**Hand-over after the visit: servo motor for a feed axis**

The customer builds feed and handling axes for a large appliance maker, who reopens prices every year. They want a brushless AC servo motor with a built-in position encoder, 20,000 a year. It drives a belt pulley and is sold without a drive or gearbox. The axis lies flat, so no holding brake is needed.

**Performance**
- 200 W on a 100 V class drive: 0.637 N m at 3,000 rpm, with 1.91 N m at peak.
- Shaft load of 196 N across, at the middle of the key, and 68 N along, either way. Bearings must last 20,000 hours at that load and 3,000 rpm.
- Unpowered, the shaft's detent torque stays within 2 % of the rated torque.

**What it must fit**
- Face 80 mm square, pilot 70 h7 and 3 mm high, four M5 screws on a 90 mm circle, put in from the motor's side.
- Shaft standing 30 mm out of the face, 11 h6 over the outer 26 mm, key 4 x 4 x 18, end tapped M4.
- At most 140 mm behind the face. Cable entries may reach 75 mm from the axis, on one side only.
- At most 2.0 kg, because the motor rides on the axis.
- Drive: 2,500 lines a turn, index and three commutation signals as 5 V differential pairs. One 4-way and one 15-way plug.

**Surroundings**
- Dust and water spray, IP65. Room up to 40 °C, running all day at rated torque.
- Their fitters want to change a failed encoder without disturbing the motor's bearings.

**Money and our works**
- They will pay about €95 in the first year and expect 3 % off each year after. We need a works cost near €60.
- We are a small-motor works. New tools must pay back within two years, and we have no hand winders to put on this job.

# The design

Stations are distances behind the mounting face.

**Shaft load and bearing life**

1. **Bearing loads.** The belt pulls 19 mm ahead of the face. With bearing centres at stations 10 and 75, the rear bearing carries 196 x 29 / 65 = 87 N and the front one 283 N.

2. **Front bearing.** A 6202 is the fixed bearing. With 173 N of thrust (68 N plus the preload's upper limit of 105 N), its equivalent load is 0.56 x 283 + 1.8 x 173 = 470 N. At a catalogue rating of 7.65 kN that gives (7650 / 470)³ million turns, or 24,000 h at 3,000 rpm. The slimmer 6002, rated 5.6 kN, would reach only about 9,000 h.

3. **Rear bearing.** A 6001 slides in its bore, so the steel shaft and the aluminium housing can grow apart. A three-layer wave washer preloads it with 60 N/mm x 1.6 mm = 96 N, or 70 to 105 N over the tolerances. An inward thrust of 68 N therefore leaves the cold front bearing loaded, by as little as 2 N. At 50 K of warming the housing outgrows the shaft by 65 x 11e-6 x 50 = 0.04 mm, which takes about 2 N off. Beyond that, a keeper ring behind the bearing and a circlip on the shaft hold the rotor within the bearing's play.

4. **Shaft.** C45. The highest bending stress is at the step behind the 11 mm end: 196 x 15.5 / 131 = 23 MPa. Even four times that for a notch, 92 MPa, is far below the 250 MPa or so that C45 bears in rotating bending.

**Torque without hand winding**

5. **Rotor.** Eight neodymium magnets make a rotor 36.4 mm across on a 30.4 mm core. Rated torque needs a shear in the gap of 0.637 / (2 x 31.2 cm³) = 10 kPa, and peak torque 31 kPa. A glass band 0.3 mm thick holds the magnets and leaves a running gap of 0.5 mm. The magnets are crowned to R10 over 38° to keep the detent torque low, at an estimated 1.2 % of rated torque.

6. **Stator.** A one-piece ring would save joints, but its coils must be wound through slot openings of about 1.5 mm. I split the ring into twelve single teeth. A machine winds each open tooth, and the teeth are then closed into a ring and laser-welded.

7. **Winding.** Each coil has 124 turns of 0.315 mm wire, with four coils in parallel to a phase. I estimate 0.23 N m per ampere when hot, so 2.8 A rated. The line voltage induced at 3,000 rpm is 0.23 x 314 / √3 = 42 V. At peak current the hot winding's resistance adds at most √3 x 8.4 x 0.8 = 12 V, 54 V in all. The inductance's voltage stands at right angles to these, so a 100 V supply leaves √(100² - 54²) = 84 V for it; the inductance is yet to be measured.

8. **Heat.** Copper loss is 3 x 2.8² x 0.61 Ω = 14 W cold, and about 19 W with the winding at 100 °C. Silicone pads lead heat from the end turns into the iron, and the ring is shrunk into the housing with 0.09 mm of interference. With both at 80 °C, 68 x 11e-6 x 60 = 0.045 mm of that is lost, so half remains. The bore's H6 band can take 0.019 mm more; the welded ring's own band is still to be set. A dowel also keys the ring.

**A body that leaves the mounting screws free**

9. **Section.** A square body would cover the M5 heads at the corners. A plain 74 mm barrel would clear them, but its 3 mm wall round the stator has no room for M3 threads. The body is therefore a cross: a 74 mm barrel with 45 mm wide flats, 79 mm across, and screws in the lobes.

10. **Housing.** Extruded 6063-T6. The extrusion die is simple, which suits the payback limit, and both end registers are bored in one chucking. The housing holds about 100 cm³ of metal. In steel it would add 0.5 kg and take the motor past 2.0 kg.

11. **Two sets of screws.** Four of the eight lobes take the frame screws at each end. In the rear shield, the other four take M3 x 45 screws that hold only the encoder cover and its gasket. The cover comes off while the rear shield, with its bearing, stays tight.

12. **Cable entries.** Glands on the back would bring the length to about 155 mm. Both stand on the top flat, with their tips at most 67.6 mm from the axis.

**An encoder that ignores the shaft's growth**

13. **Make or buy.** A finished encoder would bring another maker's margin into every price round. We build it from a bought glass disc, lamp and detector in our own body.

14. **Own bearings.** Disc and mask must stay 0.12 to 0.18 mm apart. With the disc straight on the motor shaft, a 50 K rise would shift it by 97 x 11e-6 x 50 = 0.05 mm, more than the 0.03 mm allowed each way. The disc therefore sits on a hollow hub with two 6801 bearings. A leaf spring holds the body against turning and gives way along the axis at about 9 N/mm.

15. **Timing.** Two set screws lock the hub at any angle on a waist in the shaft. Slots in the spring's feet then trim 7° each way.

**Keeping water out**

16. **Seals.** A lip seal runs on the shaft, and O-rings of 1.5 mm cord are squeezed by 0.35 mm on both spigots. The cover's gasket goes from 1.5 to 1.15 mm, set by four ribs that land on the shield. The keeper's threads in the flange are blind, so none passes the shaft seal.

**Wiring**

17. **Power lead.** Three cores plug into a ring board that joins the coils in star. The earth core passes the rear shield to a lug on its back.

18. **Encoder lead.** Fifteen cores lie in a loop on the encoder's cap, so the plug can be reached with the cover drawn back.

19. **Line drivers.** A closed pair needs 2 V / 100 Ω = 20 mA, and the detector's outputs give only a few. Two four-way line drivers on the back of the encoder board therefore send the six pairs. They are 1.75 mm high, under a cap with 6.8 mm of room, and leave the way to the set screws free. Together they give off about (5 - 3.1) V x 0.186 A = 0.35 W, and they are rated to 125 °C.

**How the pieces are made**

- Flange, shield, cover and encoder body: die-cast A380 with draft; 0.5 mm of stock on main seats.
- Stator and rotor sheets: stamped from 0.5 mm self-bonding strip, which leaves the die as packs.
- Shaft and encoder hub: turned, with ground journals.
- Keeper and balancing plates: stamped. Leaf spring: stamped and formed.
- Insulators and encoder cap: moulded in two-plate tools without slides.
- Gasket, pads and labels: cut with steel-rule dies.
- Bought: bearings, seals, magnets, glands, plugs, screws, glass and electronics.

**Order of assembly**

1. Insulate and wind the teeth, close and weld the ring, solder the board on, varnish.
2. Press in the stator dowel, heat the housing to 150 °C and drop the stator in to its shoulder.
3. Plug in the power lead while the bore is empty, then fit its gland.
4. Build and balance the rotor, and press it into the flange with its bearing and keeper. Fit circlip and seal.
5. Guide rotor and flange into the stator on a fixture and tighten the front screws.
6. Fit wave washer and rear shield, then the earth lug.
7. Slide the finished encoder on, lock and time it, and snap on its cap.
8. Fit gasket, encoder plug and cover.

To change an encoder, take off the cover, plug and cap, loosen two set screws and take out two foot screws.

**Check against the brief**

- 0.637 and 1.91 N m at 100 V: to be tested; the torque constant is an estimate.
- Shaft loads: met for strength. With the weakest wave washer, 68 N inward can just unload the warm front bearing, so the washer's seat in the shield must come 0.1 mm forward (6 N more, and still 22,000 h in front), and the bearing's running is to be tested. Shaft 23 MPa; the highest added load on a front frame screw is about 97 N: 87 x 65 x 39.8 / 3172 = 71 N from bending and 105 / 4 = 26 N from the preload, against a proof load of 1,560 N for a class 4.8 M3.
- Bearing life: met by calculation, 24,000 h in front against 20,000 h, and over 50,000 h behind: 0.56 x 87 + 1.8 x 105 = 238 N on a rating of 5.1 kN. With the washer's seat moved, they become 22,000 h and 48,000 h. Grease life is to be tested.
- Detent torque within 2 %: to be tested, estimated at 1.2 %.
- Face and shaft interfaces: met (80 mm square, pilot 70 h7 x 3, four 6 mm holes on 90; shaft 30 mm out, 11 h6 over 26 mm, M4), except for the keyway's width, which is to be tested. Its P9 band of 0.030 mm is at the limit of our milling, so it is checked with its own gauge, 3.958 mm go and 3.988 mm no-go.
- Length: met, 127.2 of 140 mm with the label. Cable entries: met, 67.6 of 75 mm.
- Mass: estimated 1.8 kg, to be weighed.
- Plugs: met, one 4-way and one 15-way. Encoder signals: to be tested; the line drivers are rated for at least 2 V across 100 Ω, the 20 mA that a closed pair needs. The drive's 5 V supply is still open. At the drivers' usual 3.1 V the six pairs draw 6 x 31 = 186 mA, and with 20 mA for the lamp and about 15 mA for the detector the encoder takes some 220 mA. Before release the customer must say whether the drive gives that.
- IP65: to be tested.
- All day at 40 °C: to be tested. There is no temperature sensor, so the drive's overload protection must guard the winding.
- Encoder change with the bearings undisturbed: met, but the new one must be timed with direct current in the winding.
- No hand winding: met.
- Works cost and tool payback: not costed. The extruded housing, machine-wound teeth and own encoder serve them. The encoder's price is careful bench work: centring the disc, choosing a shim and aligning the board. Works cost and payback must be worked out at 20,000 a year, against €60, two years and a price that falls 3 % a year, before tools are ordered.

design.py (build123d, millimetres) builds the pieces and their assembly, and ends with product, the parts list, where each made piece names the folder of its shop programs. Part 1 of 3:

FILE: design.py
"""200 W AC servo motor, 80 mm flange: 12 slots, 8 poles, optical encoder, two flying leads.

Pieces are drawn about the motor's axis: z runs backward, y is up. A "station" (_AT) is a
distance behind the mounting face.
"""
from functools import cache
from math import atan2, cos, degrees, radians, sin, sqrt, tan

from build123d import *


# ---------------------------------------------------------------- outside
FLANGE_SIZE, FLANGE_T, EAR_R = 80, 8, 8
AXIS_HEIGHT = FLANGE_SIZE / 2
BODY_L = 127
SHAFT_OUT = 30
PILOT_D, PILOT_H = 70, 3  # the usual 80 mm servo flange: pilot 70 h7, holes on 90
MOUNT_PCD, MOUNT_D, MOUNT_MOUTH = 90, 6, 6.4  # four holes for M5; a bare cap screw's head seats round the mouth
BODY_HALF, LOBE_HALF, BARREL_R = 39.5, 22.5, 37  # the cross-shaped section of the body
LOBE_R, ROOT_R = 2.5, 3
HOUSING_AT, HOUSING_L = 10, 67
GROOVES, GROOVE_PITCH, GROOVE_R, GROOVE_DEPTH = 5, 6.4, 3, 1.5
SHIELD_AT, SHIELD_T, SHIELD_EAR_T = HOUSING_AT + HOUSING_L, 7.5, 2.5
SEAT_AT = SHIELD_AT + SHIELD_T  # the face that carries gasket and encoder
GASKET_T, GASKET_FITTED, GASKET_INSET = 1.5, 1.15, 0.2  # nitrile sheet of 50 Shore A, within 0.15
COVER_AT = SEAT_AT + GASKET_FITTED
COVER_L, COVER_INSET, COVER_EDGE_R, COVER_SEAT_DEPTH = BODY_L - COVER_AT, 0.3, 1.2, 3.5
SCREW_NEAR, SCREW_FAR = 19, 35  # frame and cover screws stand in two opposed pinwheels
NOTCH_R, FLANGE_NOTCH_FLARE, FLANGE_NOTCH_DEPTH = 3.8, 25, 4.5
POWER_GLAND_AT, ENCODER_GLAND_AT = 64, 115
NAMEPLATE, NAMEPLATE_AT, LABEL, FILM_T = (32, 21), 25, (42, 34), 0.2
LEAD_D, SLEEVE_D = 8.5, 9.3

# ---------------------------------------------------------------- castings and screws
STOCK = 0.5  # on die-cast faces that are machined
DRAFT, CORE_DRAFT, COVER_DRAFT, COVER_CORE_DRAFT = 1.5, 3, 0.8, 1.5
LEAD_IN, CAST_R = 0.5, 1.5
M2_CLEAR, M3_CLEAR = 2.2, 3.4
TAP_DRILL = {2: 1.6, 2.5: 2.05, 3: 2.5, 4: 3.3, 16: 14.5}
PITCH = {2: 0.4, 2.5: 0.45, 3: 0.5, 4: 0.7, 16: 1.5}
WASHER_D, WASHER_BORE, WASHER_T = 7, 3.2, 0.5
FRAME_THREAD, FRAME_DRILL = 10.5, 12.5
DOWEL_D, DOWEL_L, DOWEL_DEPTH, DOWEL_XY = 2, 8, 5, (-13.5, -35.5)
DOWEL_CLEAR, DOWEL_CLEAR_DEPTH = 2.2, 4  # it lets the shield go on one way of four; blind, so that it does not pass the gasket
STATOR_DOWEL_D, STATOR_DOWEL_L, STATOR_DOWEL_AT, STATOR_DOWEL_ANGLE = 2.5, 4, 28, 315  # its tip keys the stator to the housing
STATOR_DOWEL_HOLE = STATOR_DOWEL_D - 0.02  # the m6 pin shuts the sealed wall, and stays tight when the stator stretches it

# ---------------------------------------------------------------- bearings and seals
FRONT_BEARING, FRONT_BEARING_AT = (15, 35, 11), 4.5  # 6202
REAR_BEARING, REAR_BEARING_AT = (12, 28, 8), 71  # 6001
ENCODER_BEARING = (12, 21, 5)  # 6801
JOURNAL_OVER, HUB_JOURNAL_OVER = 0.005, 0.001  # the middle of k5 (+0.001 to +0.009), and of j5 under the encoder's thin rings
SEAL, SEAL_SHOULDER_D = (14, 26, 5), 24  # lip seal
STATOR_SEAT_D, REAR_REGISTER_D, EXTRUDED_BORE = 68, 67, 65.5
SPIGOT_L, SPIGOT_PLAY, SPIGOT_WALL = 6, 0.02, 3.2  # the middle of g6
CORD, ORING_GROOVE_W, ORING_GROOVE_DEPTH, ORING_LAND = 1.5, 2, 1.15, 1
FLANGE_WEB, FLANGE_HUB_D, BOSS_D = 4, 41, 7.5
POCKET_DEPTH, POCKET_RIM, POCKET_ANGLES = 3.8, 2.1, (54, 105)
KEEPER_AT = FRONT_BEARING_AT + FRONT_BEARING[2]
KEEPER_D, KEEPER_BORE, KEEPER_T, KEEPER_PCD = 54, 27, 3, 44
KEEPER_ANGLES, KEEPER_THREAD, KEEPER_DRILL = (90, 210, 330), 8, 10  # blind holes, so that none passes the shaft seal
KEEPER_NIP = 0.2  # the ring stands proud of the hub even at its narrowest; the screws take 0.45 N m
SINK_D, SUNK_HEAD_D, KEEPER_SCREW_L = 6.8, 6.72, 10  # ISO 10642 M3
WAVE, WAVE_LAYERS, WAVE_FITTED, WAVE_FREE = (27.4, 21.4, 0.5), 3, 3, 4.6  # 60 N/mm: 96 N at 1010 MPa, 70 to 105 N over the tolerances
WAVES, WAVE_BITE = 3, 0.1  # a wave washer is drawn so far into what it presses on
WAVE_SEAT_AT = REAR_BEARING_AT + REAR_BEARING[2] + WAVE_FITTED
SHIELD_WEB_T, SHIELD_HUB_D, SHIELD_HOLE = 4, 34, 16
REGISTER_D, REGISTER_BORE, REGISTER_H, COVER_BORE = 65.6, 62, 3, 65.8  # locates gasket and cover
EARTH_R, EARTH_ANGLE, LUG_T, LUG_L = 26.5, 172, 0.8, 12  # on the shield's back, which is kept free of paint
EARTH_WAY_D, EARTH_WAY_R, EARTH_WAY_ANGLE = 8, 24.5, 134  # the earth core passes the shield here, with its lug on
COVER_WALL, COVER_ROOM_R, COVER_BAY_HALF, COVER_BAY = 2.5, 33, 36.2, (-12.5, 15.3)
GLAND_PAD, LOBE_CORE, LOBE_CORE_XY = (20, 4.4, 20), (5.8, 4.2, 33), (-17.6, 34.2)
COVER_RIB, COVER_RIB_R, COVER_STOP = (5, 7.5), 32.3, REGISTER_H - GASKET_FITTED  # four ribs land on the register and set the gasket's squeeze
GLAND_SPOT_D = 23
GLAND_SEAT_Y = BODY_HALF - 1  # the spot face on the cover

# ---------------------------------------------------------------- stator
SLOTS, SHEET_T, SHEETS, STACK_AT = 12, 0.5, 60, 25
STACK_L = SHEETS * SHEET_T
STACK_MID, STACK_END = STACK_AT + STACK_L / 2, STACK_AT + STACK_L
STATOR_D, STATOR_BORE = STATOR_SEAT_D + 0.09, 38  # shrink fit, still tight with the housing at 80 C
YOKE_Y, TOOTH_W, TIP_W, TIP_Y, BEAD_R, BEAD_AT_R = 29, 6, 8.4, 20.4, 0.8, 31.7
BACK_NOTCH, WELD_VEE = (STATOR_DOWEL_D + 0.2, 1.2), 0.5  # the notch takes the winder's clamp and the stator dowel; the vee keeps the weld under the seat
SKIRT_T, SKIRT_L, DECK_T, CHEEK_H, POST_H = 0.8, 3, 1.5, 5, 7.5  # insulator
CHEEK_W, WING_SPAN, WINDOW = 10.4, 14.4, (4.6, 5.6)
LINER_T, LINER_R, FLAP_GAP, LINER_EAR = 0.125, 0.35, 0.08, 3  # the flap lies so far from the slot's middle, and stands so far out of the stack
LINING = LINER_T + SKIRT_T
COIL_Y = (TIP_Y + 1, YOKE_Y - LINING)
COIL_BUILD = (1.5, 3.25)  # at the tooth's tip and at the yoke
TURNS, WIRE_D, VOLTS, RATED_AMPS = 124, 0.315, 100, 2.8  # 0.23 N m an ampere when hot
PIN_D, PIN_KNURL_D, PIN_L, PIN_DEPTH, PIN_X, PIN_Y = 1, 1.1, 8, 3, 2.5, 30.2
BOARD_T = 1.6
RING_BOARD_AT, RING_BOARD_D, RING_BOARD_BORE, PIN_HOLE = STACK_END + POST_H, 64, 30, 1.2
POWER_SOCKET_XY, POWER_PITCH = (20.8, -13), 3  # Molex Micro-Fit 3.0, middle pin
POWER_PIN, POWER_PIN_HOLE, POWER_PEG_D, POWER_PEG_Y, POWER_TAIL = 0.64, 1.02, 3, 4.32, 3.18
POWER_MOUTH, POWER_PLUG_OUT, POWER_AXIS_H = 8.9, 7, 2.3  # from the socket's pins, beyond its mouth, above the board
SEGMENT_ANGLES = [(k + 0.5) * 360 / SLOTS for k in range(SLOTS)]

# ---------------------------------------------------------------- rotor
SHAFT_D, SHAFT_TAP, SHAFT_THREAD, SHAFT_DRILL = 11, 4, 8, 10  # shaft end 11 h6
CENTRE_D, END_CENTRE_D = 2.5, 4.6  # 60 degree centres for grinding
KEY_W, KEY_L, KEY_AT, KEYWAY_DEPTH = 4, 18, -19, 2.5  # DIN 6885 A
KEYWAY_L, KEYWAY_W = KEY_L + 0.1, KEY_W - 0.027  # the middle of P9 (3.958 to 3.988)
SEAL_TRACK_AT, JOURNAL_AT = -3.5, 2.3
CLIP_T, CLIP_GROOVE_W, CLIP_GROOVE_D, HUB_CLIP_GROOVE_D = 1, 1.1, 14.3, 11.5  # DIN 471
RELIEF_W, RELIEF_DEPTH = 1.1, 0.2
COLLAR_D, CORE_BORE, NECK_D, TAIL_D, TAIL_END = 19, 16, 15, 8, 117
CORE_SEAT_D, TAIL_PLAY = CORE_BORE + 0.04, 0.02  # the core's seat is knurled
WAIST_D, WAIST_W = 7.5, 3.1  # the set screws bite here at any angle, and their burr stays under the hub's seat
POLES, CORE_D, CORE_RIB, CORE_HOLE_D, CORE_HOLE_PCD = 8, 30.4, (1.6, 0.7), 3, 23
MAGNET_ARC, GLUE_LINE, MAGNET_D, BAND_T = 38, 0.05, 36.4, 0.3
CROWN_R, MAGNET_L = 10, STACK_L - 0.5  # crown and arc together keep the cogging near 1 % of the rated torque
BALANCE_D, BALANCE_T = 35, 2

# ---------------------------------------------------------------- encoder
SPRING_T, SPRING_BEND_R, WING_RISE, EAR_RISE = 0.3, 1.2, 4, 3.5  # from the shield to the spring's frame, and from there to the encoder
SPRING_W, SPRING_HALF, SPRING_BAR, SPRING_OPENING, SPRING_TIP_R = 16, 20.3, 5, 17.6, 30.4
SPRING_SCREW_R, WING_SCREW_R, WING_SWING = 14.5, 27, 7  # the hub is locked at any angle; the slots trim 7 degrees each way
ENCODER_AT = SEAT_AT + WING_RISE + EAR_RISE
ENCODER_D, ENCODER_L, ENCODER_WALL, ENCODER_HUB_D = 45, 17.5, 2, 26
ENCODER_LIP_T, ENCODER_LIP_D, ENCODER_SEAT_D = 1, 19, ENCODER_BEARING[1] + 0.03  # the outer rings are bonded in
SHIM, SPACER = (20.6, 18.5, 0.3), (14, 12.1, 1.2)  # the shim is chosen to give the optical gap
ENCODER_WAVE, ENCODER_WAVE_FREE = (20.6, 17, 0.2), 2  # it parts the outer rings with 12 N
ENCODER_BEARINGS_AT = [ENCODER_AT + ENCODER_LIP_T + SHIM[2] + k * (ENCODER_BEARING[2] + SPACER[2]) for k in range(2)]
ENCODER_SEAT_END = ENCODER_BEARINGS_AT[1] + ENCODER_BEARING[2] - ENCODER_AT
TRACK_R, LAMP_D, LAMP_LEAD_X, LAMP_LEAD_L, LAMP_PAD_Y = 14.5, 4.7, 1.27, 2.5, 19.3
LAMP_HOLE, LAMP_SEAT_D, LAMP_SEAT, TAB_SLOT, TAB_ANGLE = 5, 6, 1, (2.5, 4.4), 45  # for the largest TO-46: can 4.95, flange 5.84, tab to R4.1
BOARD_SCREW_R, BOARD_SCREW_ANGLES, BOARD_THREAD, BOARD_DRILL = 19.6, (50, 130, 210, 330), 5.2, 6.5
ENCODER_BOARD_AT, ENCODER_BOARD_D, ENCODER_BOARD_BORE, DETECTOR = ENCODER_AT + ENCODER_L, 46.4, 16, (5, 5, 0.9)
LINE_DRIVER, LINE_DRIVER_SPAN, LINE_DRIVERS = (3.9, 9.9, 1.75), 6, [(15, 7), (-15, 7)]  # SO-16, beside the set screws' way
DISC_D, GLASS_T, MASK_T, OPTICAL_GAP = 33, 0.5, 1.1, 0.15  # disc and mask face each other with their chrome, 0.12 to 0.18 apart
MASK_AT = ENCODER_BOARD_AT - DETECTOR[2] - MASK_T
DISC_AT = MASK_AT - OPTICAL_GAP - GLASS_T
HUB_AT, HUB_L, HUB_D, HUB_FLANGE_D, HUB_FLANGE_T = 90.5, 26.5, 14, 21, 1.5
SET_SCREW_AT, SET_SCREW_D, SET_SCREW_L, SET_SCREW_ANGLES = 114, 2.5, 3, (90, 0)
SIGNAL_SOCKET_Y, SIGNAL_PITCH, SIGNAL_WAYS, SIGNAL_PLUG_H = -13.5, 1.25, 15, 7.3  # JST GH
CAP_D, CAP_H, CAP_T, CAP_FLAT, CAP_TUBE_D = 51, 8, 1.2, 9.8, 18.4  # the flat leaves the signal plug free
CAP_LEG_W, CAP_LEG_ANGLES, BARB, BARB_L, BARB_PLAY, SHUT_OFF = 6, (90, 195, 345), 0.5, 1.8, 0.1, 3.5

# ---------------------------------------------------------------- glands and plugs
GLAND_THREAD, GLAND_THREAD_L, GLAND_AF, GLAND_BORE = 16, 8, 19, 9.5  # M16 x 1.5
GLAND_WASHER_D, GLAND_WASHER_T, GLAND_WASHER_FITTED = 22.5, 2.5, 2.1
GLAND_HEX_H, NUT_AT, NUT_HEX_H, NUT_H = 5, 7, 10.5, 19
INSERT_D, INSERT_AT, INSERT_L, JACKET_END = 12.5, 11, 11, 10  # a lead's jacket ends so far short of its gland's inner mouth
LEAD_PLUG_PITCH, LEAD_PLUG_L = 4.14, 23.7  # AMP Mini Universal Mate-N-Lok

ON_BASE = (Align.CENTER, Align.CENTER, Align.MIN)
UNDER_TOP = (Align.CENTER, Align.CENTER, Align.MAX)


def polar(r, angle):
    return r * cos(radians(angle)), r * sin(radians(angle))


def pinwheel(x, y):
    return [(x, y), (-y, x), (-x, -y), (y, -x)]


FRAME_SCREWS = pinwheel(-SCREW_NEAR, SCREW_FAR)
COVER_SCREWS = pinwheel(SCREW_NEAR, SCREW_FAR)
KEEPER_SCREWS = [polar(KEEPER_PCD / 2, a) for a in KEEPER_ANGLES]
MOUNT_HOLES = pinwheel(*polar(MOUNT_PCD / 2, 45))
WING_SCREWS = [(0, WING_SCREW_R), (0, -WING_SCREW_R)]
SPRING_SCREWS = [(SPRING_SCREW_R, 0), (-SPRING_SCREW_R, 0)]
BOARD_SCREWS = [polar(BOARD_SCREW_R, a) for a in BOARD_SCREW_ANGLES]
EARTH_XY, EARTH_WAY_XY = polar(EARTH_R, EARTH_ANGLE), polar(EARTH_WAY_R, EARTH_WAY_ANGLE)


# ================================================================ shared sketches and features
def half_section(points):
    """A closed (radius, z) outline, to be revolved about Z."""
    with BuildSketch(Plane.XZ) as sketch:
        Polygon(*points, align=None)
    return sketch.sketch


def disc(d, z, centres=((0, 0),)):
    with BuildSketch(Plane.XY.offset(z)) as sketch:
        with Locations(*centres):
            Circle(d / 2)
    return sketch.sketch


def corners_at(sketch, points):
    return [v for v in sketch.vertices() if any(abs(v.X - x) + abs(v.Y - y) < 0.01 for x, y in points)]


def cross_outline(z=0.0, inset=0.0, notched=0):
    """The body's section. notched: -1 takes off the frame screws' lobes, 1 the cover screws'."""
    half, lobe, barrel = BODY_HALF - inset, LOBE_HALF - inset, BARREL_R - inset
    root, notch_side, notch_floor = sqrt(barrel**2 - lobe**2), SCREW_NEAR - NOTCH_R, SCREW_FAR - NOTCH_R
    sides = [s for s in (-1, 1) if s != notched]
    with BuildSketch(Plane.XY.offset(z)) as sketch:
        with PolarLocations(0, 4):
            with Locations((-notched * (lobe - notch_side) / 2, half / 2)):
                Rectangle(lobe + (notch_side if notched else lobe), half)
        Circle(barrel)
        if notched < 0:  # room for the washers, cut into the barrel
            with PolarLocations(0, 4):
                with Locations((-notch_side - 8, notch_floor + 8)):
                    RectangleRounded(16, 16, NOTCH_R, mode=Mode.SUBTRACT)
            fillet(corners_at(sketch, pinwheel(-sqrt(barrel**2 - notch_floor**2), notch_floor)), CAST_R)
        if notched > 0:
            fillet(corners_at(sketch, pinwheel(notch_side, sqrt(barrel**2 - notch_side**2))), NOTCH_R - 0.2)
        if notched:
            fillet(corners_at(sketch, pinwheel(notched * notch_side, half)), 2)
        fillet(corners_at(sketch, [p for s in sides for p in pinwheel(s * lobe, half)]), LOBE_R - inset)
        fillet(corners_at(sketch, [p for s in sides for p in pinwheel(s * lobe, root)]), ROOT_R + inset)
    return sketch.sketch


def drafted(outline, height, angle):
    """An outline extruded along z, its sides leaning in by the draft angle."""
    with BuildPart() as prism:
        extrude(outline, amount=height, dir=(0, 0, 1))
        draft(prism.faces().filter_by(Plane.XY, reverse=True), Plane.XY.offset(outline.center().Z), angle)
    return prism.part


def core_out(outline, depth):
    """A pocket whose floor is the outline and whose mouth lies below it, with draft and a rounded floor."""
    with BuildPart() as pocket:
        extrude(outline, amount=-(depth + 1), taper=-CORE_DRAFT)
        fillet(pocket.edges().group_by(Axis.Z)[-1], 0.6)
    return pocket.part


def drafted_cross(start, end, inset, angle, notched=0):
    """A length of the body, as cast; inset is that at z = 0."""
    return drafted(cross_outline(start, inset + start * tan(radians(angle)), notched), end - start, angle)


def cover_room(z=0.0):
    """The cover's inside: round, with a bay behind each flat."""
    with BuildSketch(Plane.XY.offset(z)) as sketch:
        Circle(COVER_ROOM_R)
        with PolarLocations(0, 4):
            with Locations((sum(COVER_BAY) / 2, COVER_BAY_HALF / 2)):
                Rectangle(COVER_BAY[1] - COVER_BAY[0], COVER_BAY_HALF)
        fillet([v for v in sketch.vertices() if Vector(v.X, v.Y).length > COVER_ROOM_R + 1], 2.5)
        fillet([v for v in sketch.vertices() if abs(Vector(v.X, v.Y).length - COVER_ROOM_R) < 0.01 and min(abs(v.X), abs(v.Y)) > 1], 1.5)
    return sketch.sketch


def circles(part, *rims):
    """The round edges at these (radius, z)."""
    return [e for e in part.edges().filter_by(GeomType.CIRCLE) if e.is_closed and any(abs(e.radius - r) < 0.8 and abs(e.arc_center.Z - z) < 0.01 for r, z in rims)]


def drilled(d, depth, core=None, core_depth=None):
    """A blind hole that runs from z = 0 down: d to depth, then the drill's core and point."""
    core, core_depth = core or d, core_depth or depth
    steps = [(d / 2, -depth), (core / 2, -depth)] if core != d else []
    with BuildPart() as hole:
        revolve(half_section([(0, 0), (d / 2, 0), *steps, (core / 2, -core_depth), (0, -core_depth - core / 2 / tan(radians(59)))]), Axis.Z)
    return hole.part


def spigot_profile(register_d, face, way):
    """A spigot with its O-ring groove, from the seating face at z = face out to its end."""
    r = (register_d - SPIGOT_PLAY) / 2
    root = register_d / 2 - ORING_GROOVE_DEPTH
    rows = [(r, 0), (r, ORING_LAND), (root, ORING_LAND), (root, ORING_LAND + ORING_GROOVE_W), (r, ORING_LAND + ORING_GROOVE_W),
            (r, SPIGOT_L - LEAD_IN), (r - LEAD_IN, SPIGOT_L)]
    return [(x, face + way * z) for x, z in rows]


# ================================================================ front flange
def flange_notches():
    """The seats of the front frame screws, open to the plate's edges."""
    with BuildSketch(Plane.XY.offset(FLANGE_NOTCH_DEPTH)) as sketch:
        with PolarLocations(0, 4):
            with Locations((-SCREW_NEAR, SCREW_FAR)):
                x, y = polar(NOTCH_R, -FLANGE_NOTCH_FLARE)
                top = FLANGE_SIZE / 2 - SCREW_FAR + 1
                mouth = x + (top - y) * tan(radians(FLANGE_NOTCH_FLARE))
                Circle(NOTCH_R)
                Polygon((-x, y), (x, y), (mouth, top), (-mouth, top), align=None)
    return sketch.sketch


def flange_pockets():
    """They core out the plate between pilot and edge."""
    with BuildSketch(Plane.XY.offset(POCKET_DEPTH)) as sketch:
        with PolarLocations(0, 4):
            Polygon((0, 0), *[polar(FLANGE_SIZE, a) for a in POCKET_ANGLES], align=None)
        Circle(MOUNT_PCD / 2 - 1, mode=Mode.INTERSECT)
        Rectangle(FLANGE_SIZE - 2 * POCKET_RIM, FLANGE_SIZE - 2 * POCKET_RIM, mode=Mode.INTERSECT)
        Circle(PILOT_D / 2 + 1, mode=Mode.SUBTRACT)
        fillet([v for v in sketch.vertices() if min(abs(v.X), abs(v.Y)) > 1], 1)
    return sketch.sketch


def flange_neck():
    """It leads from the plate to the housing's section, with a blend at its root."""
    with BuildPart() as neck:
        extrude(disc(2 * FLANGE_SIZE, FLANGE_T), amount=-1)
        add(drafted(cross_outline(FLANGE_T, -0.05), HOUSING_AT + STOCK - FLANGE_T, DRAFT))
        fillet(neck.faces().filter_by(Plane.XY).sort_by(Axis.Z)[1].inner_wires()[0].edges(), CAST_R)
        with BuildSketch(Plane.XY.offset(FLANGE_T)):
            RectangleRounded(FLANGE_SIZE, FLANGE_SIZE, EAR_R)
        extrude(amount=HOUSING_AT, taper=DRAFT, mode=Mode.INTERSECT)
    return neck.part


@cache
def flange_casting():
    """As it leaves the die, which parts at the back of the plate; a skin in the bore takes the sprue."""
    face, floor, top = -PILOT_H - STOCK, FLANGE_WEB - PILOT_H, KEEPER_AT - KEEPER_NIP + STOCK
    spigot_end = HOUSING_AT + SPIGOT_L + STOCK
    with BuildPart() as casting:
        with BuildSketch(Plane.XY.offset(FLANGE_T)):
            RectangleRounded(FLANGE_SIZE, FLANGE_SIZE, EAR_R)
        extrude(amount=-(FLANGE_T + STOCK), taper=DRAFT)
        extrude(flange_notches(), amount=-(FLANGE_NOTCH_DEPTH + 1), taper=-CORE_DRAFT, mode=Mode.SUBTRACT)
        add(core_out(flange_pockets(), POCKET_DEPTH), mode=Mode.SUBTRACT)
        with Locations(*[(x, y, FLANGE_T) for x, y in MOUNT_HOLES]):
            Cone(MOUNT_D / 2 - 1, MOUNT_MOUTH / 2, 1.2, align=UNDER_TOP, mode=Mode.SUBTRACT)
        extrude(disc(PILOT_D + 2 * STOCK, -STOCK), amount=-PILOT_H, taper=CORE_DRAFT)
        add(flange_neck())
        extrude(disc(STATOR_SEAT_D + 2.5 * STOCK, HOUSING_AT + STOCK), amount=SPIGOT_L, taper=DRAFT + 0.5)
        # the room for the end windings, round the bearing hub and the keeper's bosses
        extrude(disc(STATOR_SEAT_D - 2 * SPIGOT_WALL, spigot_end), amount=floor - spigot_end, taper=CORE_DRAFT, mode=Mode.SUBTRACT)
        with BuildSketch(Plane.XY.offset(floor)) as hub:
            Circle(FLANGE_HUB_D / 2 + 0.7)
            with Locations(*KEEPER_SCREWS):
                Circle(BOSS_D / 2 + 0.7)
            fillet([v for v in hub.vertices() if abs(v.Y) > 0.01 and Vector(v.X, v.Y).length < FLANGE_HUB_D / 2 + 0.8], CAST_R)
        extrude(amount=top - floor, taper=CORE_DRAFT)
        fillet(casting.faces().filter_by(Plane.XY).filter_by_position(Axis.Z, floor - 0.01, floor + 0.01).edges(), 1)
        extrude(disc(FRONT_BEARING[1] - STOCK, top), amount=FRONT_BEARING_AT + STOCK - top, taper=CORE_DRAFT, mode=Mode.SUBTRACT)
        extrude(disc(SEAL_SHOULDER_D - STOCK, face), amount=SEAL[2] + STOCK, taper=CORE_DRAFT + 1, mode=Mode.SUBTRACT)
        fillet(circles(casting, (STATOR_SEAT_D / 2, HOUSING_AT + STOCK), (FRONT_BEARING[1] / 2 - 1, FRONT_BEARING_AT + STOCK), (SEAL_SHOULDER_D / 2 - 1, SEAL[2] - PILOT_H)), 0.8)
    return casting.part


FLANGE_HUB_END = KEEPER_AT - KEEPER_NIP
FLANGE_SPIGOT = spigot_profile(STATOR_SEAT_D, HOUSING_AT, 1)
FLANGE_BEARING_BORE = [(FRONT_BEARING[1] / 2 + LEAD_IN, FLANGE_HUB_END), (FRONT_BEARING[1] / 2, FLANGE_HUB_END - LEAD_IN),
                       (FRONT_BEARING[1] / 2, FRONT_BEARING_AT), (SEAL_SHOULDER_D / 2, FRONT_BEARING_AT)]
FLANGE_SEAL_BORE = [(SEAL[1] / 2 + LEAD_IN, -PILOT_H), (SEAL[1] / 2, LEAD_IN - PILOT_H), (SEAL[1] / 2, SEAL[2] - PILOT_H),
                    (SEAL_SHOULDER_D / 2, SEAL[2] - PILOT_H)]
FLANGE_PILOT = [(PILOT_D / 2 - LEAD_IN, -PILOT_H), (PILOT_D / 2, LEAD_IN - PILOT_H), (PILOT_D / 2, 0)]


def make_front_flange():
    inside, spigot_end = STATOR_SEAT_D / 2 - SPIGOT_WALL - 2, HOUSING_AT + SPIGOT_L
    keeper_hole = drilled(3, KEEPER_THREAD, TAP_DRILL[3], KEEPER_DRILL)
    with BuildPart() as flange:
        add(flange_casting())
        # turned: spigot, hub face, bearing and seal bores, pilot and mounting face
        revolve(half_section([(60, HOUSING_AT), *FLANGE_SPIGOT, (inside, spigot_end), (inside, FLANGE_HUB_END), *FLANGE_BEARING_BORE,
                              *FLANGE_SEAL_BORE[::-1], *FLANGE_PILOT, (60, 0), (60, -10), (0, -10), (0, 20), (60, 20)]), Axis.Z, mode=Mode.SUBTRACT)
        with Locations(*MOUNT_HOLES):
            Hole(MOUNT_D / 2)
        with Locations(*FRAME_SCREWS):
            Hole(M3_CLEAR / 2)
        with Locations(*[(x, y, FLANGE_HUB_END) for x, y in KEEPER_SCREWS]):
            add(keeper_hole, mode=Mode.SUBTRACT)
    return flange.part


def make_bearing_keeper():
    with BuildPart() as keeper:
        with BuildSketch():
            Circle(KEEPER_D / 2)
            Circle(KEEPER_BORE / 2, mode=Mode.SUBTRACT)
        extrude(amount=KEEPER_T)
        with Locations(*[(x, y, KEEPER_T) for x, y in KEEPER_SCREWS]):
            CounterSinkHole(M3_CLEAR / 2, SINK_D / 2, counter_sink_angle=90)
    return keeper.part


# ================================================================ housing
def housing_section():
    """The extruded profile: five round grooves in each side."""
    with BuildSketch() as sketch:
        add(cross_outline())
        with GridLocations(2 * (BODY_HALF + GROOVE_R - GROOVE_DEPTH), GROOVE_PITCH, 2, GROOVES):
            Circle(GROOVE_R, mode=Mode.SUBTRACT)
        fillet([v for v in sketch.vertices() if abs(abs(v.X) - BODY_HALF) < 0.01 and abs(v.Y) < GROOVES * GROOVE_PITCH / 2], 0.5)
    return sketch.sketch


HOUSING_BORE = [(STATOR_SEAT_D / 2 + 0.4, 0), (STATOR_SEAT_D / 2, 0.9), (STATOR_SEAT_D / 2, STACK_END - HOUSING_AT),
                (REAR_REGISTER_D / 2, STACK_END - HOUSING_AT), (REAR_REGISTER_D / 2, HOUSING_L - 0.9), (REAR_REGISTER_D / 2 + 0.4, HOUSING_L)]


def make_housing():
    frame_hole = drilled(3, FRAME_THREAD, TAP_DRILL[3], FRAME_DRILL)
    dowel_hole = drilled(DOWEL_D, DOWEL_DEPTH, DOWEL_D - 0.2, DOWEL_DEPTH + 1)
    with BuildPart() as housing:
        extrude(housing_section(), amount=HOUSING_L)
        revolve(half_section([(0, 0), *HOUSING_BORE, (0, HOUSING_L)]), Axis.Z, mode=Mode.SUBTRACT)
        with Locations(*[(x, y, HOUSING_L) for x, y in FRAME_SCREWS], *[Location((x, y, 0), (180, 0, 0)) for x, y in FRAME_SCREWS]):
            add(frame_hole, mode=Mode.SUBTRACT)
        with Locations((*DOWEL_XY, HOUSING_L)):
            add(dowel_hole, mode=Mode.SUBTRACT)
        with BuildSketch(Plane.XZ.offset(-BODY_HALF)):
            with Locations((0, POWER_GLAND_AT - HOUSING_AT)):
                Circle(GLAND_THREAD / 2)
        extrude(amount=10, mode=Mode.SUBTRACT)
        with BuildSketch(Plane((0, 0, STATOR_DOWEL_AT - HOUSING_AT), z_dir=(*polar(1, STATOR_DOWEL_ANGLE), 0))):
            Circle(STATOR_DOWEL_HOLE / 2)
        extrude(amount=BODY_HALF, mode=Mode.SUBTRACT)
    return housing.part


# ================================================================ rear shield
SHIELD_HUB_END, SHIELD_WEB, WAVE_SEAT = REAR_BEARING_AT - SHIELD_AT, SHIELD_T - SHIELD_WEB_T, WAVE_SEAT_AT - SHIELD_AT
SHIELD_SPIGOT = spigot_profile(REAR_REGISTER_D, 0, -1)
SHIELD_BORE = [(REAR_BEARING[1] / 2 + LEAD_IN, SHIELD_HUB_END), (REAR_BEARING[1] / 2, SHIELD_HUB_END + LEAD_IN),
               (REAR_BEARING[1] / 2, WAVE_SEAT), (SHIELD_HOLE / 2, WAVE_SEAT)]
SHIELD_REGISTER = [(REGISTER_D / 2, SHIELD_T), (REGISTER_D / 2, SHIELD_T + REGISTER_H - LEAD_IN), (REGISTER_D / 2 - LEAD_IN, SHIELD_T + REGISTER_H),
                   (REGISTER_BORE / 2, SHIELD_T + REGISTER_H), (REGISTER_BORE / 2, SHIELD_T)]


@cache
def shield_casting():
    """As it leaves the die, which parts at the face that meets the housing."""
    back, spigot_end = SHIELD_T + STOCK, -SPIGOT_L - STOCK
    with BuildPart() as casting:
        add(drafted_cross(-STOCK, SHIELD_EAR_T, 0, DRAFT))
        add(drafted_cross(SHIELD_EAR_T, back, 0, DRAFT, notched=-1))
        revolve(half_section([(REGISTER_BORE / 2 - STOCK - 0.2, back), (REGISTER_D / 2 + STOCK + 0.1, back), (REGISTER_D / 2 + STOCK, back + REGISTER_H),
                              (REGISTER_BORE / 2 - STOCK, back + REGISTER_H)]), Axis.Z)
        extrude(disc(REAR_REGISTER_D + 2.5 * STOCK, -STOCK), amount=-SPIGOT_L, taper=DRAFT + 0.5)
        # the room for the leads, round the bearing hub and three bosses
        extrude(disc(REAR_REGISTER_D - 2 * SPIGOT_WALL, spigot_end), amount=SHIELD_WEB - spigot_end, taper=CORE_DRAFT, mode=Mode.SUBTRACT)
        extrude(disc(SHIELD_HUB_D + 1, SHIELD_WEB), amount=SHIELD_HUB_END - STOCK - SHIELD_WEB, taper=CORE_DRAFT)
        fillet(casting.faces().filter_by(Plane.XY).filter_by_position(Axis.Z, SHIELD_WEB - 0.01, SHIELD_WEB + 0.01).edges(), 1)
        extrude(disc(BOSS_D + 1, SHIELD_WEB, [*WING_SCREWS, EARTH_XY]), amount=-SHIELD_WEB, taper=CORE_DRAFT + 2)
        extrude(disc(REAR_BEARING[1] - STOCK, SHIELD_HUB_END - STOCK), amount=WAVE_SEAT - SHIELD_HUB_END, taper=CORE_DRAFT, mode=Mode.SUBTRACT)
        extrude(disc(SHIELD_HOLE - STOCK, back), amount=-1.2, taper=CORE_DRAFT + 3, mode=Mode.SUBTRACT)
        fillet(circles(casting, (REAR_REGISTER_D / 2, -STOCK), (REAR_BEARING[1] / 2 - 1, WAVE_SEAT - STOCK), (SHIELD_HOLE / 2, back - 1.2),
                       (REGISTER_BORE / 2 - STOCK, back), (REGISTER_D / 2 + STOCK, back)), 0.8)
    return casting.part


def make_rear_shield():
    dowel_hole = drilled(DOWEL_CLEAR, DOWEL_CLEAR_DEPTH)
    with BuildPart() as shield:
        add(shield_casting())
        # turned: spigot, bearing bore, encoder seat and the cover's register
        revolve(half_section([(60, 0), *SHIELD_SPIGOT, *SHIELD_BORE, (SHIELD_HOLE / 2, SHIELD_T),
                              *SHIELD_REGISTER[::-1], (60, SHIELD_T), (60, 15), (0, 15), (0, -10), (60, -10)]), Axis.Z, mode=Mode.SUBTRACT)
        with Locations(*FRAME_SCREWS):
            Hole(M3_CLEAR / 2)
        with Locations(*COVER_SCREWS, *WING_SCREWS, EARTH_XY):
            Hole(3 / 2)
        with Locations((*EARTH_WAY_XY, SHIELD_T)):
            CounterSinkHole(EARTH_WAY_D / 2, EARTH_WAY_D / 2 + LEAD_IN, counter_sink_angle=90)
        with Locations(Location((*DOWEL_XY, 0), (180, 0, 0))):
            add(dowel_hole, mode=Mode.SUBTRACT)
    return shield.part


# ================================================================ encoder cover, gasket, labels
@cache
def cover_casting():
    """As it leaves the die, which parts at the rim."""
    seat, floor = COVER_L - COVER_SEAT_DEPTH, COVER_L - COVER_WALL
    with BuildPart() as casting:
        add(drafted_cross(-STOCK, seat, COVER_INSET, COVER_DRAFT))
        add(drafted_cross(seat, COVER_L, COVER_INSET, COVER_DRAFT, notched=1))
        fillet(casting.faces().sort_by(Axis.Z)[-1].edges(), COVER_EDGE_R)
        add(drafted(cover_room(-STOCK), floor + STOCK, COVER_CORE_DRAFT), mode=Mode.SUBTRACT)
        fillet(casting.faces().filter_by(Plane.XY).filter_by_position(Axis.Z, floor - 0.01, floor + 0.01).edges(), 1)
        with Locations(*[(x, y, -STOCK) for x, y in pinwheel(*LOBE_CORE_XY)]):  # the lobes without a screw are cored
            Cone(LOBE_CORE[0] / 2, LOBE_CORE[1] / 2, LOBE_CORE[2], align=ON_BASE, mode=Mode.SUBTRACT)
        with BuildSketch(Plane.XY.offset(floor + 0.5)):  # a pad for the gland's thread
            with Locations((0, COVER_ROOM_R + GLAND_PAD[1] / 2 - 0.3)):
                Rectangle(*GLAND_PAD[:2])
        extrude(amount=-GLAND_PAD[2], taper=COVER_CORE_DRAFT + 1)
        with BuildSketch(Plane.XY.offset(floor + 0.5)):
            with PolarLocations(COVER_RIB_R, 4, 45):
                RectangleRounded(*COVER_RIB, 1.6)
        extrude(amount=COVER_STOP - STOCK - floor - 0.5, taper=COVER_CORE_DRAFT)
    return casting.part


def make_encoder_cover():
    with BuildPart() as cover:
        add(cover_casting())
        split(bisect_by=Plane.XY)
        Cylinder(COVER_BORE / 2, COVER_STOP, align=ON_BASE, mode=Mode.SUBTRACT)
        with Locations(*COVER_SCREWS):
            Hole(M3_CLEAR / 2)
        gland = Plane((0, GLAND_SEAT_Y, ENCODER_GLAND_AT - COVER_AT), z_dir=(0, 1, 0))
        with BuildSketch(gland):
            Circle(GLAND_SPOT_D / 2)
        extrude(amount=2, mode=Mode.SUBTRACT)
        with BuildSketch(gland):
            Circle(GLAND_THREAD / 2)
        extrude(amount=-10, mode=Mode.SUBTRACT)
    return cover.part


def gasket_outline():
    with BuildSketch() as sketch:
        add(cross_outline(0, GASKET_INSET, notched=-1))
        add(cover_room(), mode=Mode.SUBTRACT)
        with Locations(*COVER_SCREWS):
            Circle(M3_CLEAR / 2, mode=Mode.SUBTRACT)
    return sketch.sketch


def make_cover_gasket():
    with BuildPart() as gasket:
        extrude(gasket_outline(), amount=GASKET_T)
    return gasket.part


def film(size, corner):
    with BuildPart() as label:
        with BuildSketch():
            RectangleRounded(*size, corner)
        extrude(amount=FILM_T)
    return label.part


def make_nameplate():
    return film(NAMEPLATE, 1)


def make_warning_label():
    return film(LABEL, 3)


# ================================================================ stator
def segment_outline():
    """One tooth with its share of the yoke: a bead on one edge, a groove in the other, half a weld vee at each."""
    half, back = 180 / SLOTS, STATOR_D / 2
    yoke_x, tip_y = YOKE_Y * tan(radians(half)), sqrt(STATOR_BORE**2 - TIP_W**2) / 2
    flank = [(TIP_W / 2, tip_y), (TIP_W / 2, tip_y + 0.8), (TOOTH_W / 2, TIP_Y), (TOOTH_W / 2, YOKE_Y), (yoke_x, YOKE_Y),
             polar(back - WELD_VEE, 90 - half), polar(back, 90 - half + degrees(WELD_VEE / back))]
    with BuildSketch() as sketch:
        with BuildLine():
            Polyline(*flank)
            ThreePointArc(flank[-1], (0, back), (-flank[-1][0], flank[-1][1]))
            Polyline(*[(-x, y) for x, y in flank[::-1]])
            ThreePointArc((-TIP_W / 2, tip_y), (0, STATOR_BORE / 2), flank[0])
        make_face()
        fillet(corners_at(sketch, [(s * x, y) for x, y in flank[:4] for s in (-1, 1)]), 0.3)
        with Locations(polar(BEAD_AT_R, 90 + half)):
            Circle(BEAD_R)
        with Locations(polar(BEAD_AT_R, 90 - half)):
            Circle(BEAD_R + 0.03, mode=Mode.SUBTRACT)
        with Locations((0, back)):
            RectangleRounded(BACK_NOTCH[0], 2 * BACK_NOTCH[1], 0.3, mode=Mode.SUBTRACT)
    return sketch.sketch


def make_stator_lamination():
    with BuildPart() as lamination:
        extrude(segment_outline(), amount=SHEET_T)
    return lamination.part


def liner_path(t):
    """Round one side of a coil, t from the iron: along tip, flank and yoke, then back down the slot's middle."""
    half = radians(180 / SLOTS)
    flap = [(y * tan(half) - (FLAP_GAP + t) / cos(half), y) for y in (YOKE_Y - t, TIP_Y + LINER_T)]
    return [(CHEEK_W / 2, TIP_Y + t), (TOOTH_W / 2 + t, TIP_Y + t), (TOOTH_W / 2 + t, YOKE_Y - t), *flap]


LINER_OUTSIDE, LINER_INSIDE = liner_path(0), liner_path(LINER_T)


def make_tooth_insulator():
    """Lies on the end of a segment (z = 0); its skirts reach into both slots."""
    inner, outer = COIL_Y
    side, mid = TOOTH_W / 2 + LINING, (inner + outer) / 2
    with BuildPart() as insulator:
        with Locations((0, mid)):
            Box(2 * side, outer - inner + 1, DECK_T, align=ON_BASE)
        fillet(insulator.edges().filter_by(Axis.Y).group_by(Axis.Z)[-1], SKIRT_T)
        with BuildSketch():  # the cheeks that hold the coil
            with Locations((0, (TIP_Y + inner) / 2)):
                Rectangle(CHEEK_W, inner - TIP_Y)
            with Locations((0, outer + 0.6)):
                Rectangle(CHEEK_W, 1.2)
            with Locations((PIN_X, PIN_Y - 0.4), (-PIN_X, PIN_Y - 0.4)):
                Rectangle(2.8, 3.2)
        extrude(amount=CHEEK_H, taper=0.8)
        with Locations((0, outer + SKIRT_T / 2)):  # wings, which the slot sheets' ears lie behind
            Box(WING_SPAN, SKIRT_T, LINER_EAR, align=ON_BASE)
        with BuildSketch(Plane.XY.offset(CHEEK_H)):  # posts for the board
            with GridLocations(CHEEK_W - 2, 1, 2, 1):
                with Locations((0, outer + 0.6)):
                    Rectangle(1.6, 1)
        extrude(amount=POST_H - CHEEK_H)
        with BuildSketch():  # the foot on the yoke
            Circle(STATOR_D / 2 - 1.5)
            with Locations((0, outer + 3.5)):
                Rectangle(CHEEK_W - 0.4, 6, mode=Mode.INTERSECT)
        extrude(amount=SKIRT_T)
        with BuildSketch() as skirt:  # it laps over the slot sheet
            Polygon(*LINER_INSIDE[:3], (WING_SPAN / 2, outer + SKIRT_T), (WING_SPAN / 2, outer), (side, outer), (side, inner), (CHEEK_W / 2, inner), align=None)
            fillet(corners_at(skirt, LINER_INSIDE[1:3]), LINER_R + 0.05)
            mirror(about=Plane.YZ)
        extrude(amount=-SKIRT_L)
        with BuildSketch():
            with Locations((0, mid)):
                RectangleRounded(*WINDOW, 0.6)
        extrude(amount=DECK_T, mode=Mode.SUBTRACT)
        with Locations((PIN_X, PIN_Y, CHEEK_H), (-PIN_X, PIN_Y, CHEEK_H)):
            Cylinder(PIN_D / 2, PIN_DEPTH, align=UNDER_TOP, mode=Mode.SUBTRACT)
    return insulator.part


def make_slot_sheet():
    """It lines tip, flank and yoke, and its flap is folded over the wound coil: two layers part the phases, and the iron is 2.5 of creepage away."""
    with BuildPart() as sheet:
        with BuildSketch() as fold:
            Polygon(*LINER_INSIDE, *LINER_OUTSIDE[::-1], align=None)
            fillet(corners_at(fold, LINER_OUTSIDE[1:4]), LINER_R + LINER_T)
            fillet(corners_at(fold, LINER_INSIDE[1:4]), LINER_R)
        extrude(amount=STACK_L / 2, both=True)
        with BuildSketch():  # the ears run on between the end turns
            add(fold.sketch)
            with Locations((CHEEK_W / 2 + 0.2, COIL_Y[0] + 0.5)):
                Rectangle(YOKE_Y, YOKE_Y, align=Align.MIN, mode=Mode.INTERSECT)
        extrude(amount=STACK_L / 2 + LINER_EAR, both=True)
    return sheet.part


def make_thermal_pad():
    with BuildPart() as pad:
        with BuildSketch():
            RectangleRounded(WINDOW[0] - 0.2, WINDOW[1] - 0.2, 0.6)
        extrude(amount=DECK_T)
    return pad.part


def make_stator_coil():
    """Wound on the tooth in layers that deepen toward the yoke; each end is wrapped round its pin."""
    core = (TOOTH_W + 2 * LINING, STACK_L + 2 * DECK_T)
    tail = STACK_L / 2 + CHEEK_H + 0.5
    with BuildPart() as coil:
        for y, build in zip(COIL_Y, COIL_BUILD):
            with BuildSketch(Plane.XZ.offset(-y)):
                RectangleRounded(core[0] + 2 * build, core[1] + 2 * build, SKIRT_T + build)
        loft()
        with BuildSketch(Plane.XZ):
            RectangleRounded(*core, SKIRT_T)
        extrude(amount=-YOKE_Y, mode=Mode.SUBTRACT)
        for x in (-PIN_X, PIN_X):
            with BuildLine(Plane.YZ.offset(x)) as lead:
                FilletPolyline((COIL_Y[1] - 1.2, tail - 2), (COIL_Y[1] - 1.2, tail), (PIN_Y - 0.7, tail), radius=0.6)
            with BuildSketch(Plane(lead.line @ 0, z_dir=lead.line % 0)):
                Circle(WIRE_D / 2)
            sweep(path=lead.line)
            with Locations((x, PIN_Y, tail)):
                Cylinder(PIN_D / 2 + WIRE_D, 2 * WIRE_D)
                Cylinder(PIN_D / 2, 2 * WIRE_D, mode=Mode.SUBTRACT)
    return coil.part


def make_coil_pin():
    with BuildPart() as pin:
        Cylinder(PIN_D / 2, PIN_L, align=ON_BASE)
        chamfer(pin.edges().filter_by(GeomType.CIRCLE), 0.2)
        extrude(disc(PIN_KNURL_D, 0.5), amount=PIN_DEPTH - 1)  # the knurl, as a plain band
    return pin.part


COIL_PINS = [[tuple((Rot(0, 0, a) * Pos(x, PIN_Y)).position)[:2] for x in (PIN_X, -PIN_X)] for a in SEGMENT_ANGLES]


def make_connection_board():
    with BuildPart() as board:
        with BuildSketch():
            Circle(RING_BOARD_D / 2)
            Circle(RING_BOARD_BORE / 2, mode=Mode.SUBTRACT)
            with Locations(*[p for pair in COIL_PINS for p in pair]):
                Circle(PIN_HOLE / 2, mode=Mode.SUBTRACT)
            with Locations(POWER_SOCKET_XY):
                with GridLocations(POWER_PITCH, 1, 3, 1):
                    Circle(POWER_PIN_HOLE / 2, mode=Mode.SUBTRACT)
                with Locations((0, POWER_PEG_Y)):
                    Circle(POWER_PEG_D / 2, mode=Mode.SUBTRACT)
        extrude(amount=BOARD_T)
    return board.part


# ================================================================ rotor
JOURNAL_D, REAR_JOURNAL_D = FRONT_BEARING[0] + JOURNAL_OVER, REAR_BEARING[0] + JOURNAL_OVER
CORE_SEAT_AT, CORE_SEAT_END = STACK_AT - BALANCE_T, STACK_END + BALANCE_T + 1.5
TAIL_AT = REAR_BEARING_AT + REAR_BEARING[2] + LEAD_IN
SHAFT_FRONT = [(SHAFT_D / 2 - LEAD_IN, -SHAFT_OUT), (SHAFT_D / 2, LEAD_IN - SHAFT_OUT), (SHAFT_D / 2, SEAL_TRACK_AT),
               (SEAL[0] / 2 - 0.5, SEAL_TRACK_AT), (SEAL[0] / 2, SEAL_TRACK_AT + 1.2), (SEAL[0] / 2, JOURNAL_AT - 0.2), (JOURNAL_D / 2, JOURNAL_AT + 0.3),
               (JOURNAL_D / 2, KEEPER_AT), (COLLAR_D / 2 - 0.3, KEEPER_AT), (COLLAR_D / 2, KEEPER_AT + 0.3)]
SHAFT_REAR = [((TAIL_D - TAIL_PLAY) / 2 - LEAD_IN, TAIL_END), ((TAIL_D - TAIL_PLAY) / 2, TAIL_END - LEAD_IN), ((TAIL_D - TAIL_PLAY) / 2, TAIL_AT),
              (REAR_JOURNAL_D / 2 - LEAD_IN, TAIL_AT), (REAR_JOURNAL_D / 2, TAIL_AT - LEAD_IN), (REAR_JOURNAL_D / 2, REAR_BEARING_AT),
              (NECK_D / 2, REAR_BEARING_AT), (NECK_D / 2, CORE_SEAT_END), (CORE_SEAT_D / 2, CORE_SEAT_END - 1.2), (CORE_SEAT_D / 2, CORE_SEAT_AT),
              (COLLAR_D / 2, CORE_SEAT_AT)]
# grooves: root diameter, station of the front flank, width
SHAFT_FRONT_GROOVES = [(CLIP_GROOVE_D, FRONT_BEARING_AT - CLIP_GROOVE_W, CLIP_GROOVE_W), (FRONT_BEARING[0] - 2 * RELIEF_DEPTH, KEEPER_AT - RELIEF_W, RELIEF_W)]
SHAFT_REAR_GROOVES = [(REAR_BEARING[0] - 2 * RELIEF_DEPTH, REAR_BEARING_AT, RELIEF_W), (WAIST_D, SET_SCREW_AT - WAIST_W / 2, WAIST_W)]


def make_rotor_shaft():
    end_hole = drilled(SHAFT_TAP, SHAFT_THREAD, TAP_DRILL[SHAFT_TAP], SHAFT_DRILL)
    with BuildPart() as shaft:
        revolve(half_section([(0, -SHAFT_OUT), *SHAFT_FRONT, *SHAFT_REAR[::-1], (0, TAIL_END)]), Axis.Z)
        fillet(circles(shaft, (SHAFT_D / 2, SEAL_TRACK_AT), (TAIL_D / 2, TAIL_AT)), 0.4)
        for root, at, width in SHAFT_FRONT_GROOVES + SHAFT_REAR_GROOVES:
            revolve(half_section([(root / 2, at), (COLLAR_D, at), (COLLAR_D, at + width), (root / 2, at + width)]), Axis.Z, mode=Mode.SUBTRACT)
        with Locations(Location((0, 0, -SHAFT_OUT), (180, 0, 0))):
            add(end_hole, mode=Mode.SUBTRACT)
        for d, end, inward in ((END_CENTRE_D, -SHAFT_OUT, 1), (CENTRE_D, TAIL_END, -1)):
            revolve(half_section([(0, end), (d / 2, end), (0, end + inward * d / 2 / tan(radians(30)))]), Axis.Z, mode=Mode.SUBTRACT)
        with BuildSketch(Plane.XZ.offset(KEYWAY_DEPTH - SHAFT_D / 2)):
            with Locations((0, KEY_AT)):
                SlotOverall(KEYWAY_L, KEYWAY_W, rotation=90)
        extrude(amount=-KEY_W, mode=Mode.SUBTRACT)
    return shaft.part


def core_outline():
    """A rib between each two magnets keeps their pitch."""
    with BuildSketch() as sketch:
        Circle(CORE_D / 2)
        with PolarLocations(CORE_D / 2, POLES, 180 / POLES):
            RectangleRounded(2 * CORE_RIB[1], CORE_RIB[0], 0.3)
        Circle(CORE_BORE / 2, mode=Mode.SUBTRACT)
        with PolarLocations(CORE_HOLE_PCD / 2, POLES):
            Circle(CORE_HOLE_D / 2, mode=Mode.SUBTRACT)
    return sketch.sketch


def make_rotor_lamination():
    with BuildPart() as lamination:
        extrude(core_outline(), amount=SHEET_T)
    return lamination.part


def ring(outside, bore, height):
    with BuildPart() as part:
        Cylinder(outside / 2, height, align=ON_BASE)
        Hole(bore / 2)
    return part.part


def make_balancing_plate():
    return ring(BALANCE_D, CORE_BORE, BALANCE_T)

def make_rotor_magnet():
    """Crowned: it thins toward its edges."""
    with BuildPart() as magnet:
        with BuildSketch():
            Polygon((0, 0), polar(MAGNET_D, -MAGNET_ARC / 2), polar(MAGNET_D, MAGNET_ARC / 2), align=None)
            with Locations((MAGNET_D / 2 - CROWN_R, 0)):
                Circle(CROWN_R, mode=Mode.INTERSECT)
            Circle(CORE_D / 2 + GLUE_LINE, mode=Mode.SUBTRACT)
        extrude(amount=MAGNET_L)
    return magnet.part


def make_magnet_band():
    """The tape bears on the crowns, its resin fills the hollows between them, and it is turned round."""
    with BuildPart() as band:
        with BuildSketch():
            Circle(MAGNET_D / 2 + BAND_T)
            with PolarLocations(MAGNET_D / 2 - CROWN_R, POLES):
                Circle(CROWN_R, mode=Mode.SUBTRACT)
        extrude(amount=STACK_L)
    return band.part


def make_shaft_key():
    with BuildPart() as key:
        with BuildSketch():
            SlotOverall(KEY_L, KEY_W, rotation=90)
        extrude(amount=KEY_W)
    return key.part


# ================================================================ encoder
ENCODER_BORE = [(ENCODER_SEAT_D / 2 + 0.3, ENCODER_SEAT_END), (ENCODER_SEAT_D / 2, ENCODER_SEAT_END - 0.3),
                (ENCODER_SEAT_D / 2, ENCODER_LIP_T), (ENCODER_LIP_D / 2, ENCODER_LIP_T)]


@cache
def encoder_body_casting():
    """As it leaves the die, which parts at the rim."""
    rim = ENCODER_L + STOCK
    with BuildPart() as casting:
        extrude(disc(ENCODER_D, rim), amount=-rim - STOCK, taper=DRAFT - 0.3)
        with BuildSketch(Plane.XY.offset(rim)) as room:
            Circle(ENCODER_D / 2 - ENCODER_WALL)
            with Locations(*BOARD_SCREWS):
                Circle(2.2, mode=Mode.SUBTRACT)
            fillet([v for v in room.vertices() if abs(v.Y) > 0.01 and Vector(v.X, v.Y).length > ENCODER_D / 2 - ENCODER_WALL - 0.01], CAST_R)
        extrude(amount=ENCODER_WALL - rim, taper=CORE_DRAFT - 0.5, mode=Mode.SUBTRACT)
        with BuildSketch(Plane.XY.offset(ENCODER_WALL)) as hub:
            Circle(ENCODER_HUB_D / 2 + 0.5)
            with Locations(*SPRING_SCREWS):
                Circle(3.6)
            with Locations((0, TRACK_R)):
                Circle(4.2)
            fillet([v for v in hub.vertices() if abs(v.Y) > 0.01 and Vector(v.X, v.Y).length < ENCODER_HUB_D / 2 + 0.6], CAST_R)
        extrude(amount=ENCODER_SEAT_END - ENCODER_WALL, taper=CORE_DRAFT)
        fillet(casting.faces().filter_by(Plane.XY).filter_by_position(Axis.Z, ENCODER_WALL - 0.01, ENCODER_WALL + 0.01).edges(), 0.5)
        extrude(disc(ENCODER_BEARING[1] - STOCK, ENCODER_SEAT_END), amount=ENCODER_LIP_T + STOCK - ENCODER_SEAT_END, taper=CORE_DRAFT, mode=Mode.SUBTRACT)
        fillet(circles(casting, (ENCODER_BEARING[1] / 2 - 1, ENCODER_LIP_T + STOCK)), 0.8)
        extrude(disc(LAMP_D - 0.4, ENCODER_SEAT_END, [(0, TRACK_R)]), amount=ENCODER_WALL - ENCODER_SEAT_END, taper=CORE_DRAFT, mode=Mode.SUBTRACT)
    return casting.part


def make_encoder_body():
    board_hole = drilled(2, BOARD_THREAD, TAP_DRILL[2], BOARD_DRILL)
    with BuildPart() as body:
        add(encoder_body_casting())
        split(bisect_by=Plane.XY)
        split(bisect_by=Plane.XY.offset(ENCODER_L), keep=Keep.BOTTOM)
        revolve(half_section([(0, ENCODER_SEAT_END), *ENCODER_BORE, (ENCODER_LIP_D / 2, 0), (0, 0)]), Axis.Z, mode=Mode.SUBTRACT)
        with Locations(*SPRING_SCREWS):
            Hole(3 / 2)
        with Locations(Location((0, TRACK_R, 0), (180, 0, 0))):
            CounterBoreHole(LAMP_HOLE / 2, LAMP_SEAT_D / 2, LAMP_SEAT)
        with BuildSketch():  # the lamp's tab goes in here, which keys its polarity
            with Locations((0, TRACK_R)):
                SlotOverall(TAB_SLOT[1], TAB_SLOT[0], rotation=TAB_ANGLE, align=(Align.MIN, Align.CENTER))
        extrude(amount=LAMP_SEAT, mode=Mode.SUBTRACT)
        with Locations(*[(x, y, ENCODER_L) for x, y in BOARD_SCREWS]):
            add(board_hole, mode=Mode.SUBTRACT)
    return body.part


HUB_CLIP_Z, HUB_SHOULDER_Z = ENCODER_BEARINGS_AT[0] - HUB_AT, ENCODER_AT + ENCODER_SEAT_END - HUB_AT
HUB_DISC_Z, HUB_JOURNAL_D = DISC_AT - HUB_AT, ENCODER_BEARING[0] + HUB_JOURNAL_OVER
HUB_FRONT = [(HUB_JOURNAL_D / 2 - 0.3, 0), (HUB_JOURNAL_D / 2, 0.3), (HUB_JOURNAL_D / 2, HUB_SHOULDER_Z), (HUB_D / 2, HUB_SHOULDER_Z),
             (HUB_D / 2, HUB_DISC_Z - HUB_FLANGE_T), (HUB_FLANGE_D / 2, HUB_DISC_Z - HUB_FLANGE_T)]
HUB_REAR = [(HUB_D / 2 - 0.3, HUB_L), (HUB_D / 2, HUB_L - 0.3), (HUB_D / 2, HUB_DISC_Z), (HUB_FLANGE_D / 2, HUB_DISC_Z)]
HUB_GROOVES = [(HUB_CLIP_GROOVE_D, HUB_CLIP_Z - CLIP_GROOVE_W, CLIP_GROOVE_W), (ENCODER_BEARING[0] - 2 * RELIEF_DEPTH, HUB_SHOULDER_Z - RELIEF_W, RELIEF_W)]


def make_encoder_hub():
    with BuildPart() as hub:
        revolve(half_section([(TAIL_D / 2, LEAD_IN), (TAIL_D / 2 + LEAD_IN, 0), *HUB_FRONT, *HUB_REAR[::-1], (TAIL_D / 2, HUB_L)]), Axis.Z)
        for root, at, width in HUB_GROOVES:
            revolve(half_section([(root / 2, at), (HUB_D, at), (HUB_D, at + width), (root / 2, at + width)]), Axis.Z, mode=Mode.SUBTRACT)
        for angle in SET_SCREW_ANGLES:
            with BuildSketch(Plane((0, 0, SET_SCREW_AT - HUB_AT), z_dir=(*polar(1, angle), 0))):
                Circle(SET_SCREW_D / 2)
            extrude(amount=HUB_D, mode=Mode.SUBTRACT)
    return hub.part


def spring_frame():
    """An eight-sided ring: its slanted bars carry the torque along their length, and bend along the axis."""
    corners = [p for y in (-SPRING_W / 2, SPRING_W / 2) for p in pinwheel(SPRING_HALF, y)]
    with BuildSketch() as sketch:
        Polygon(*sorted(corners, key=lambda p: atan2(p[1], p[0])), align=None)
        with BuildSketch(mode=Mode.SUBTRACT) as opening:
            diagonal = (SPRING_HALF + SPRING_W / 2) * sqrt(2) - 2 * SPRING_BAR
            Rectangle(diagonal, diagonal, rotation=45)
            Rectangle(2 * SPRING_OPENING, 2 * SPRING_OPENING, mode=Mode.INTERSECT)
            fillet(opening.vertices(), 2)
    return sketch.sketch
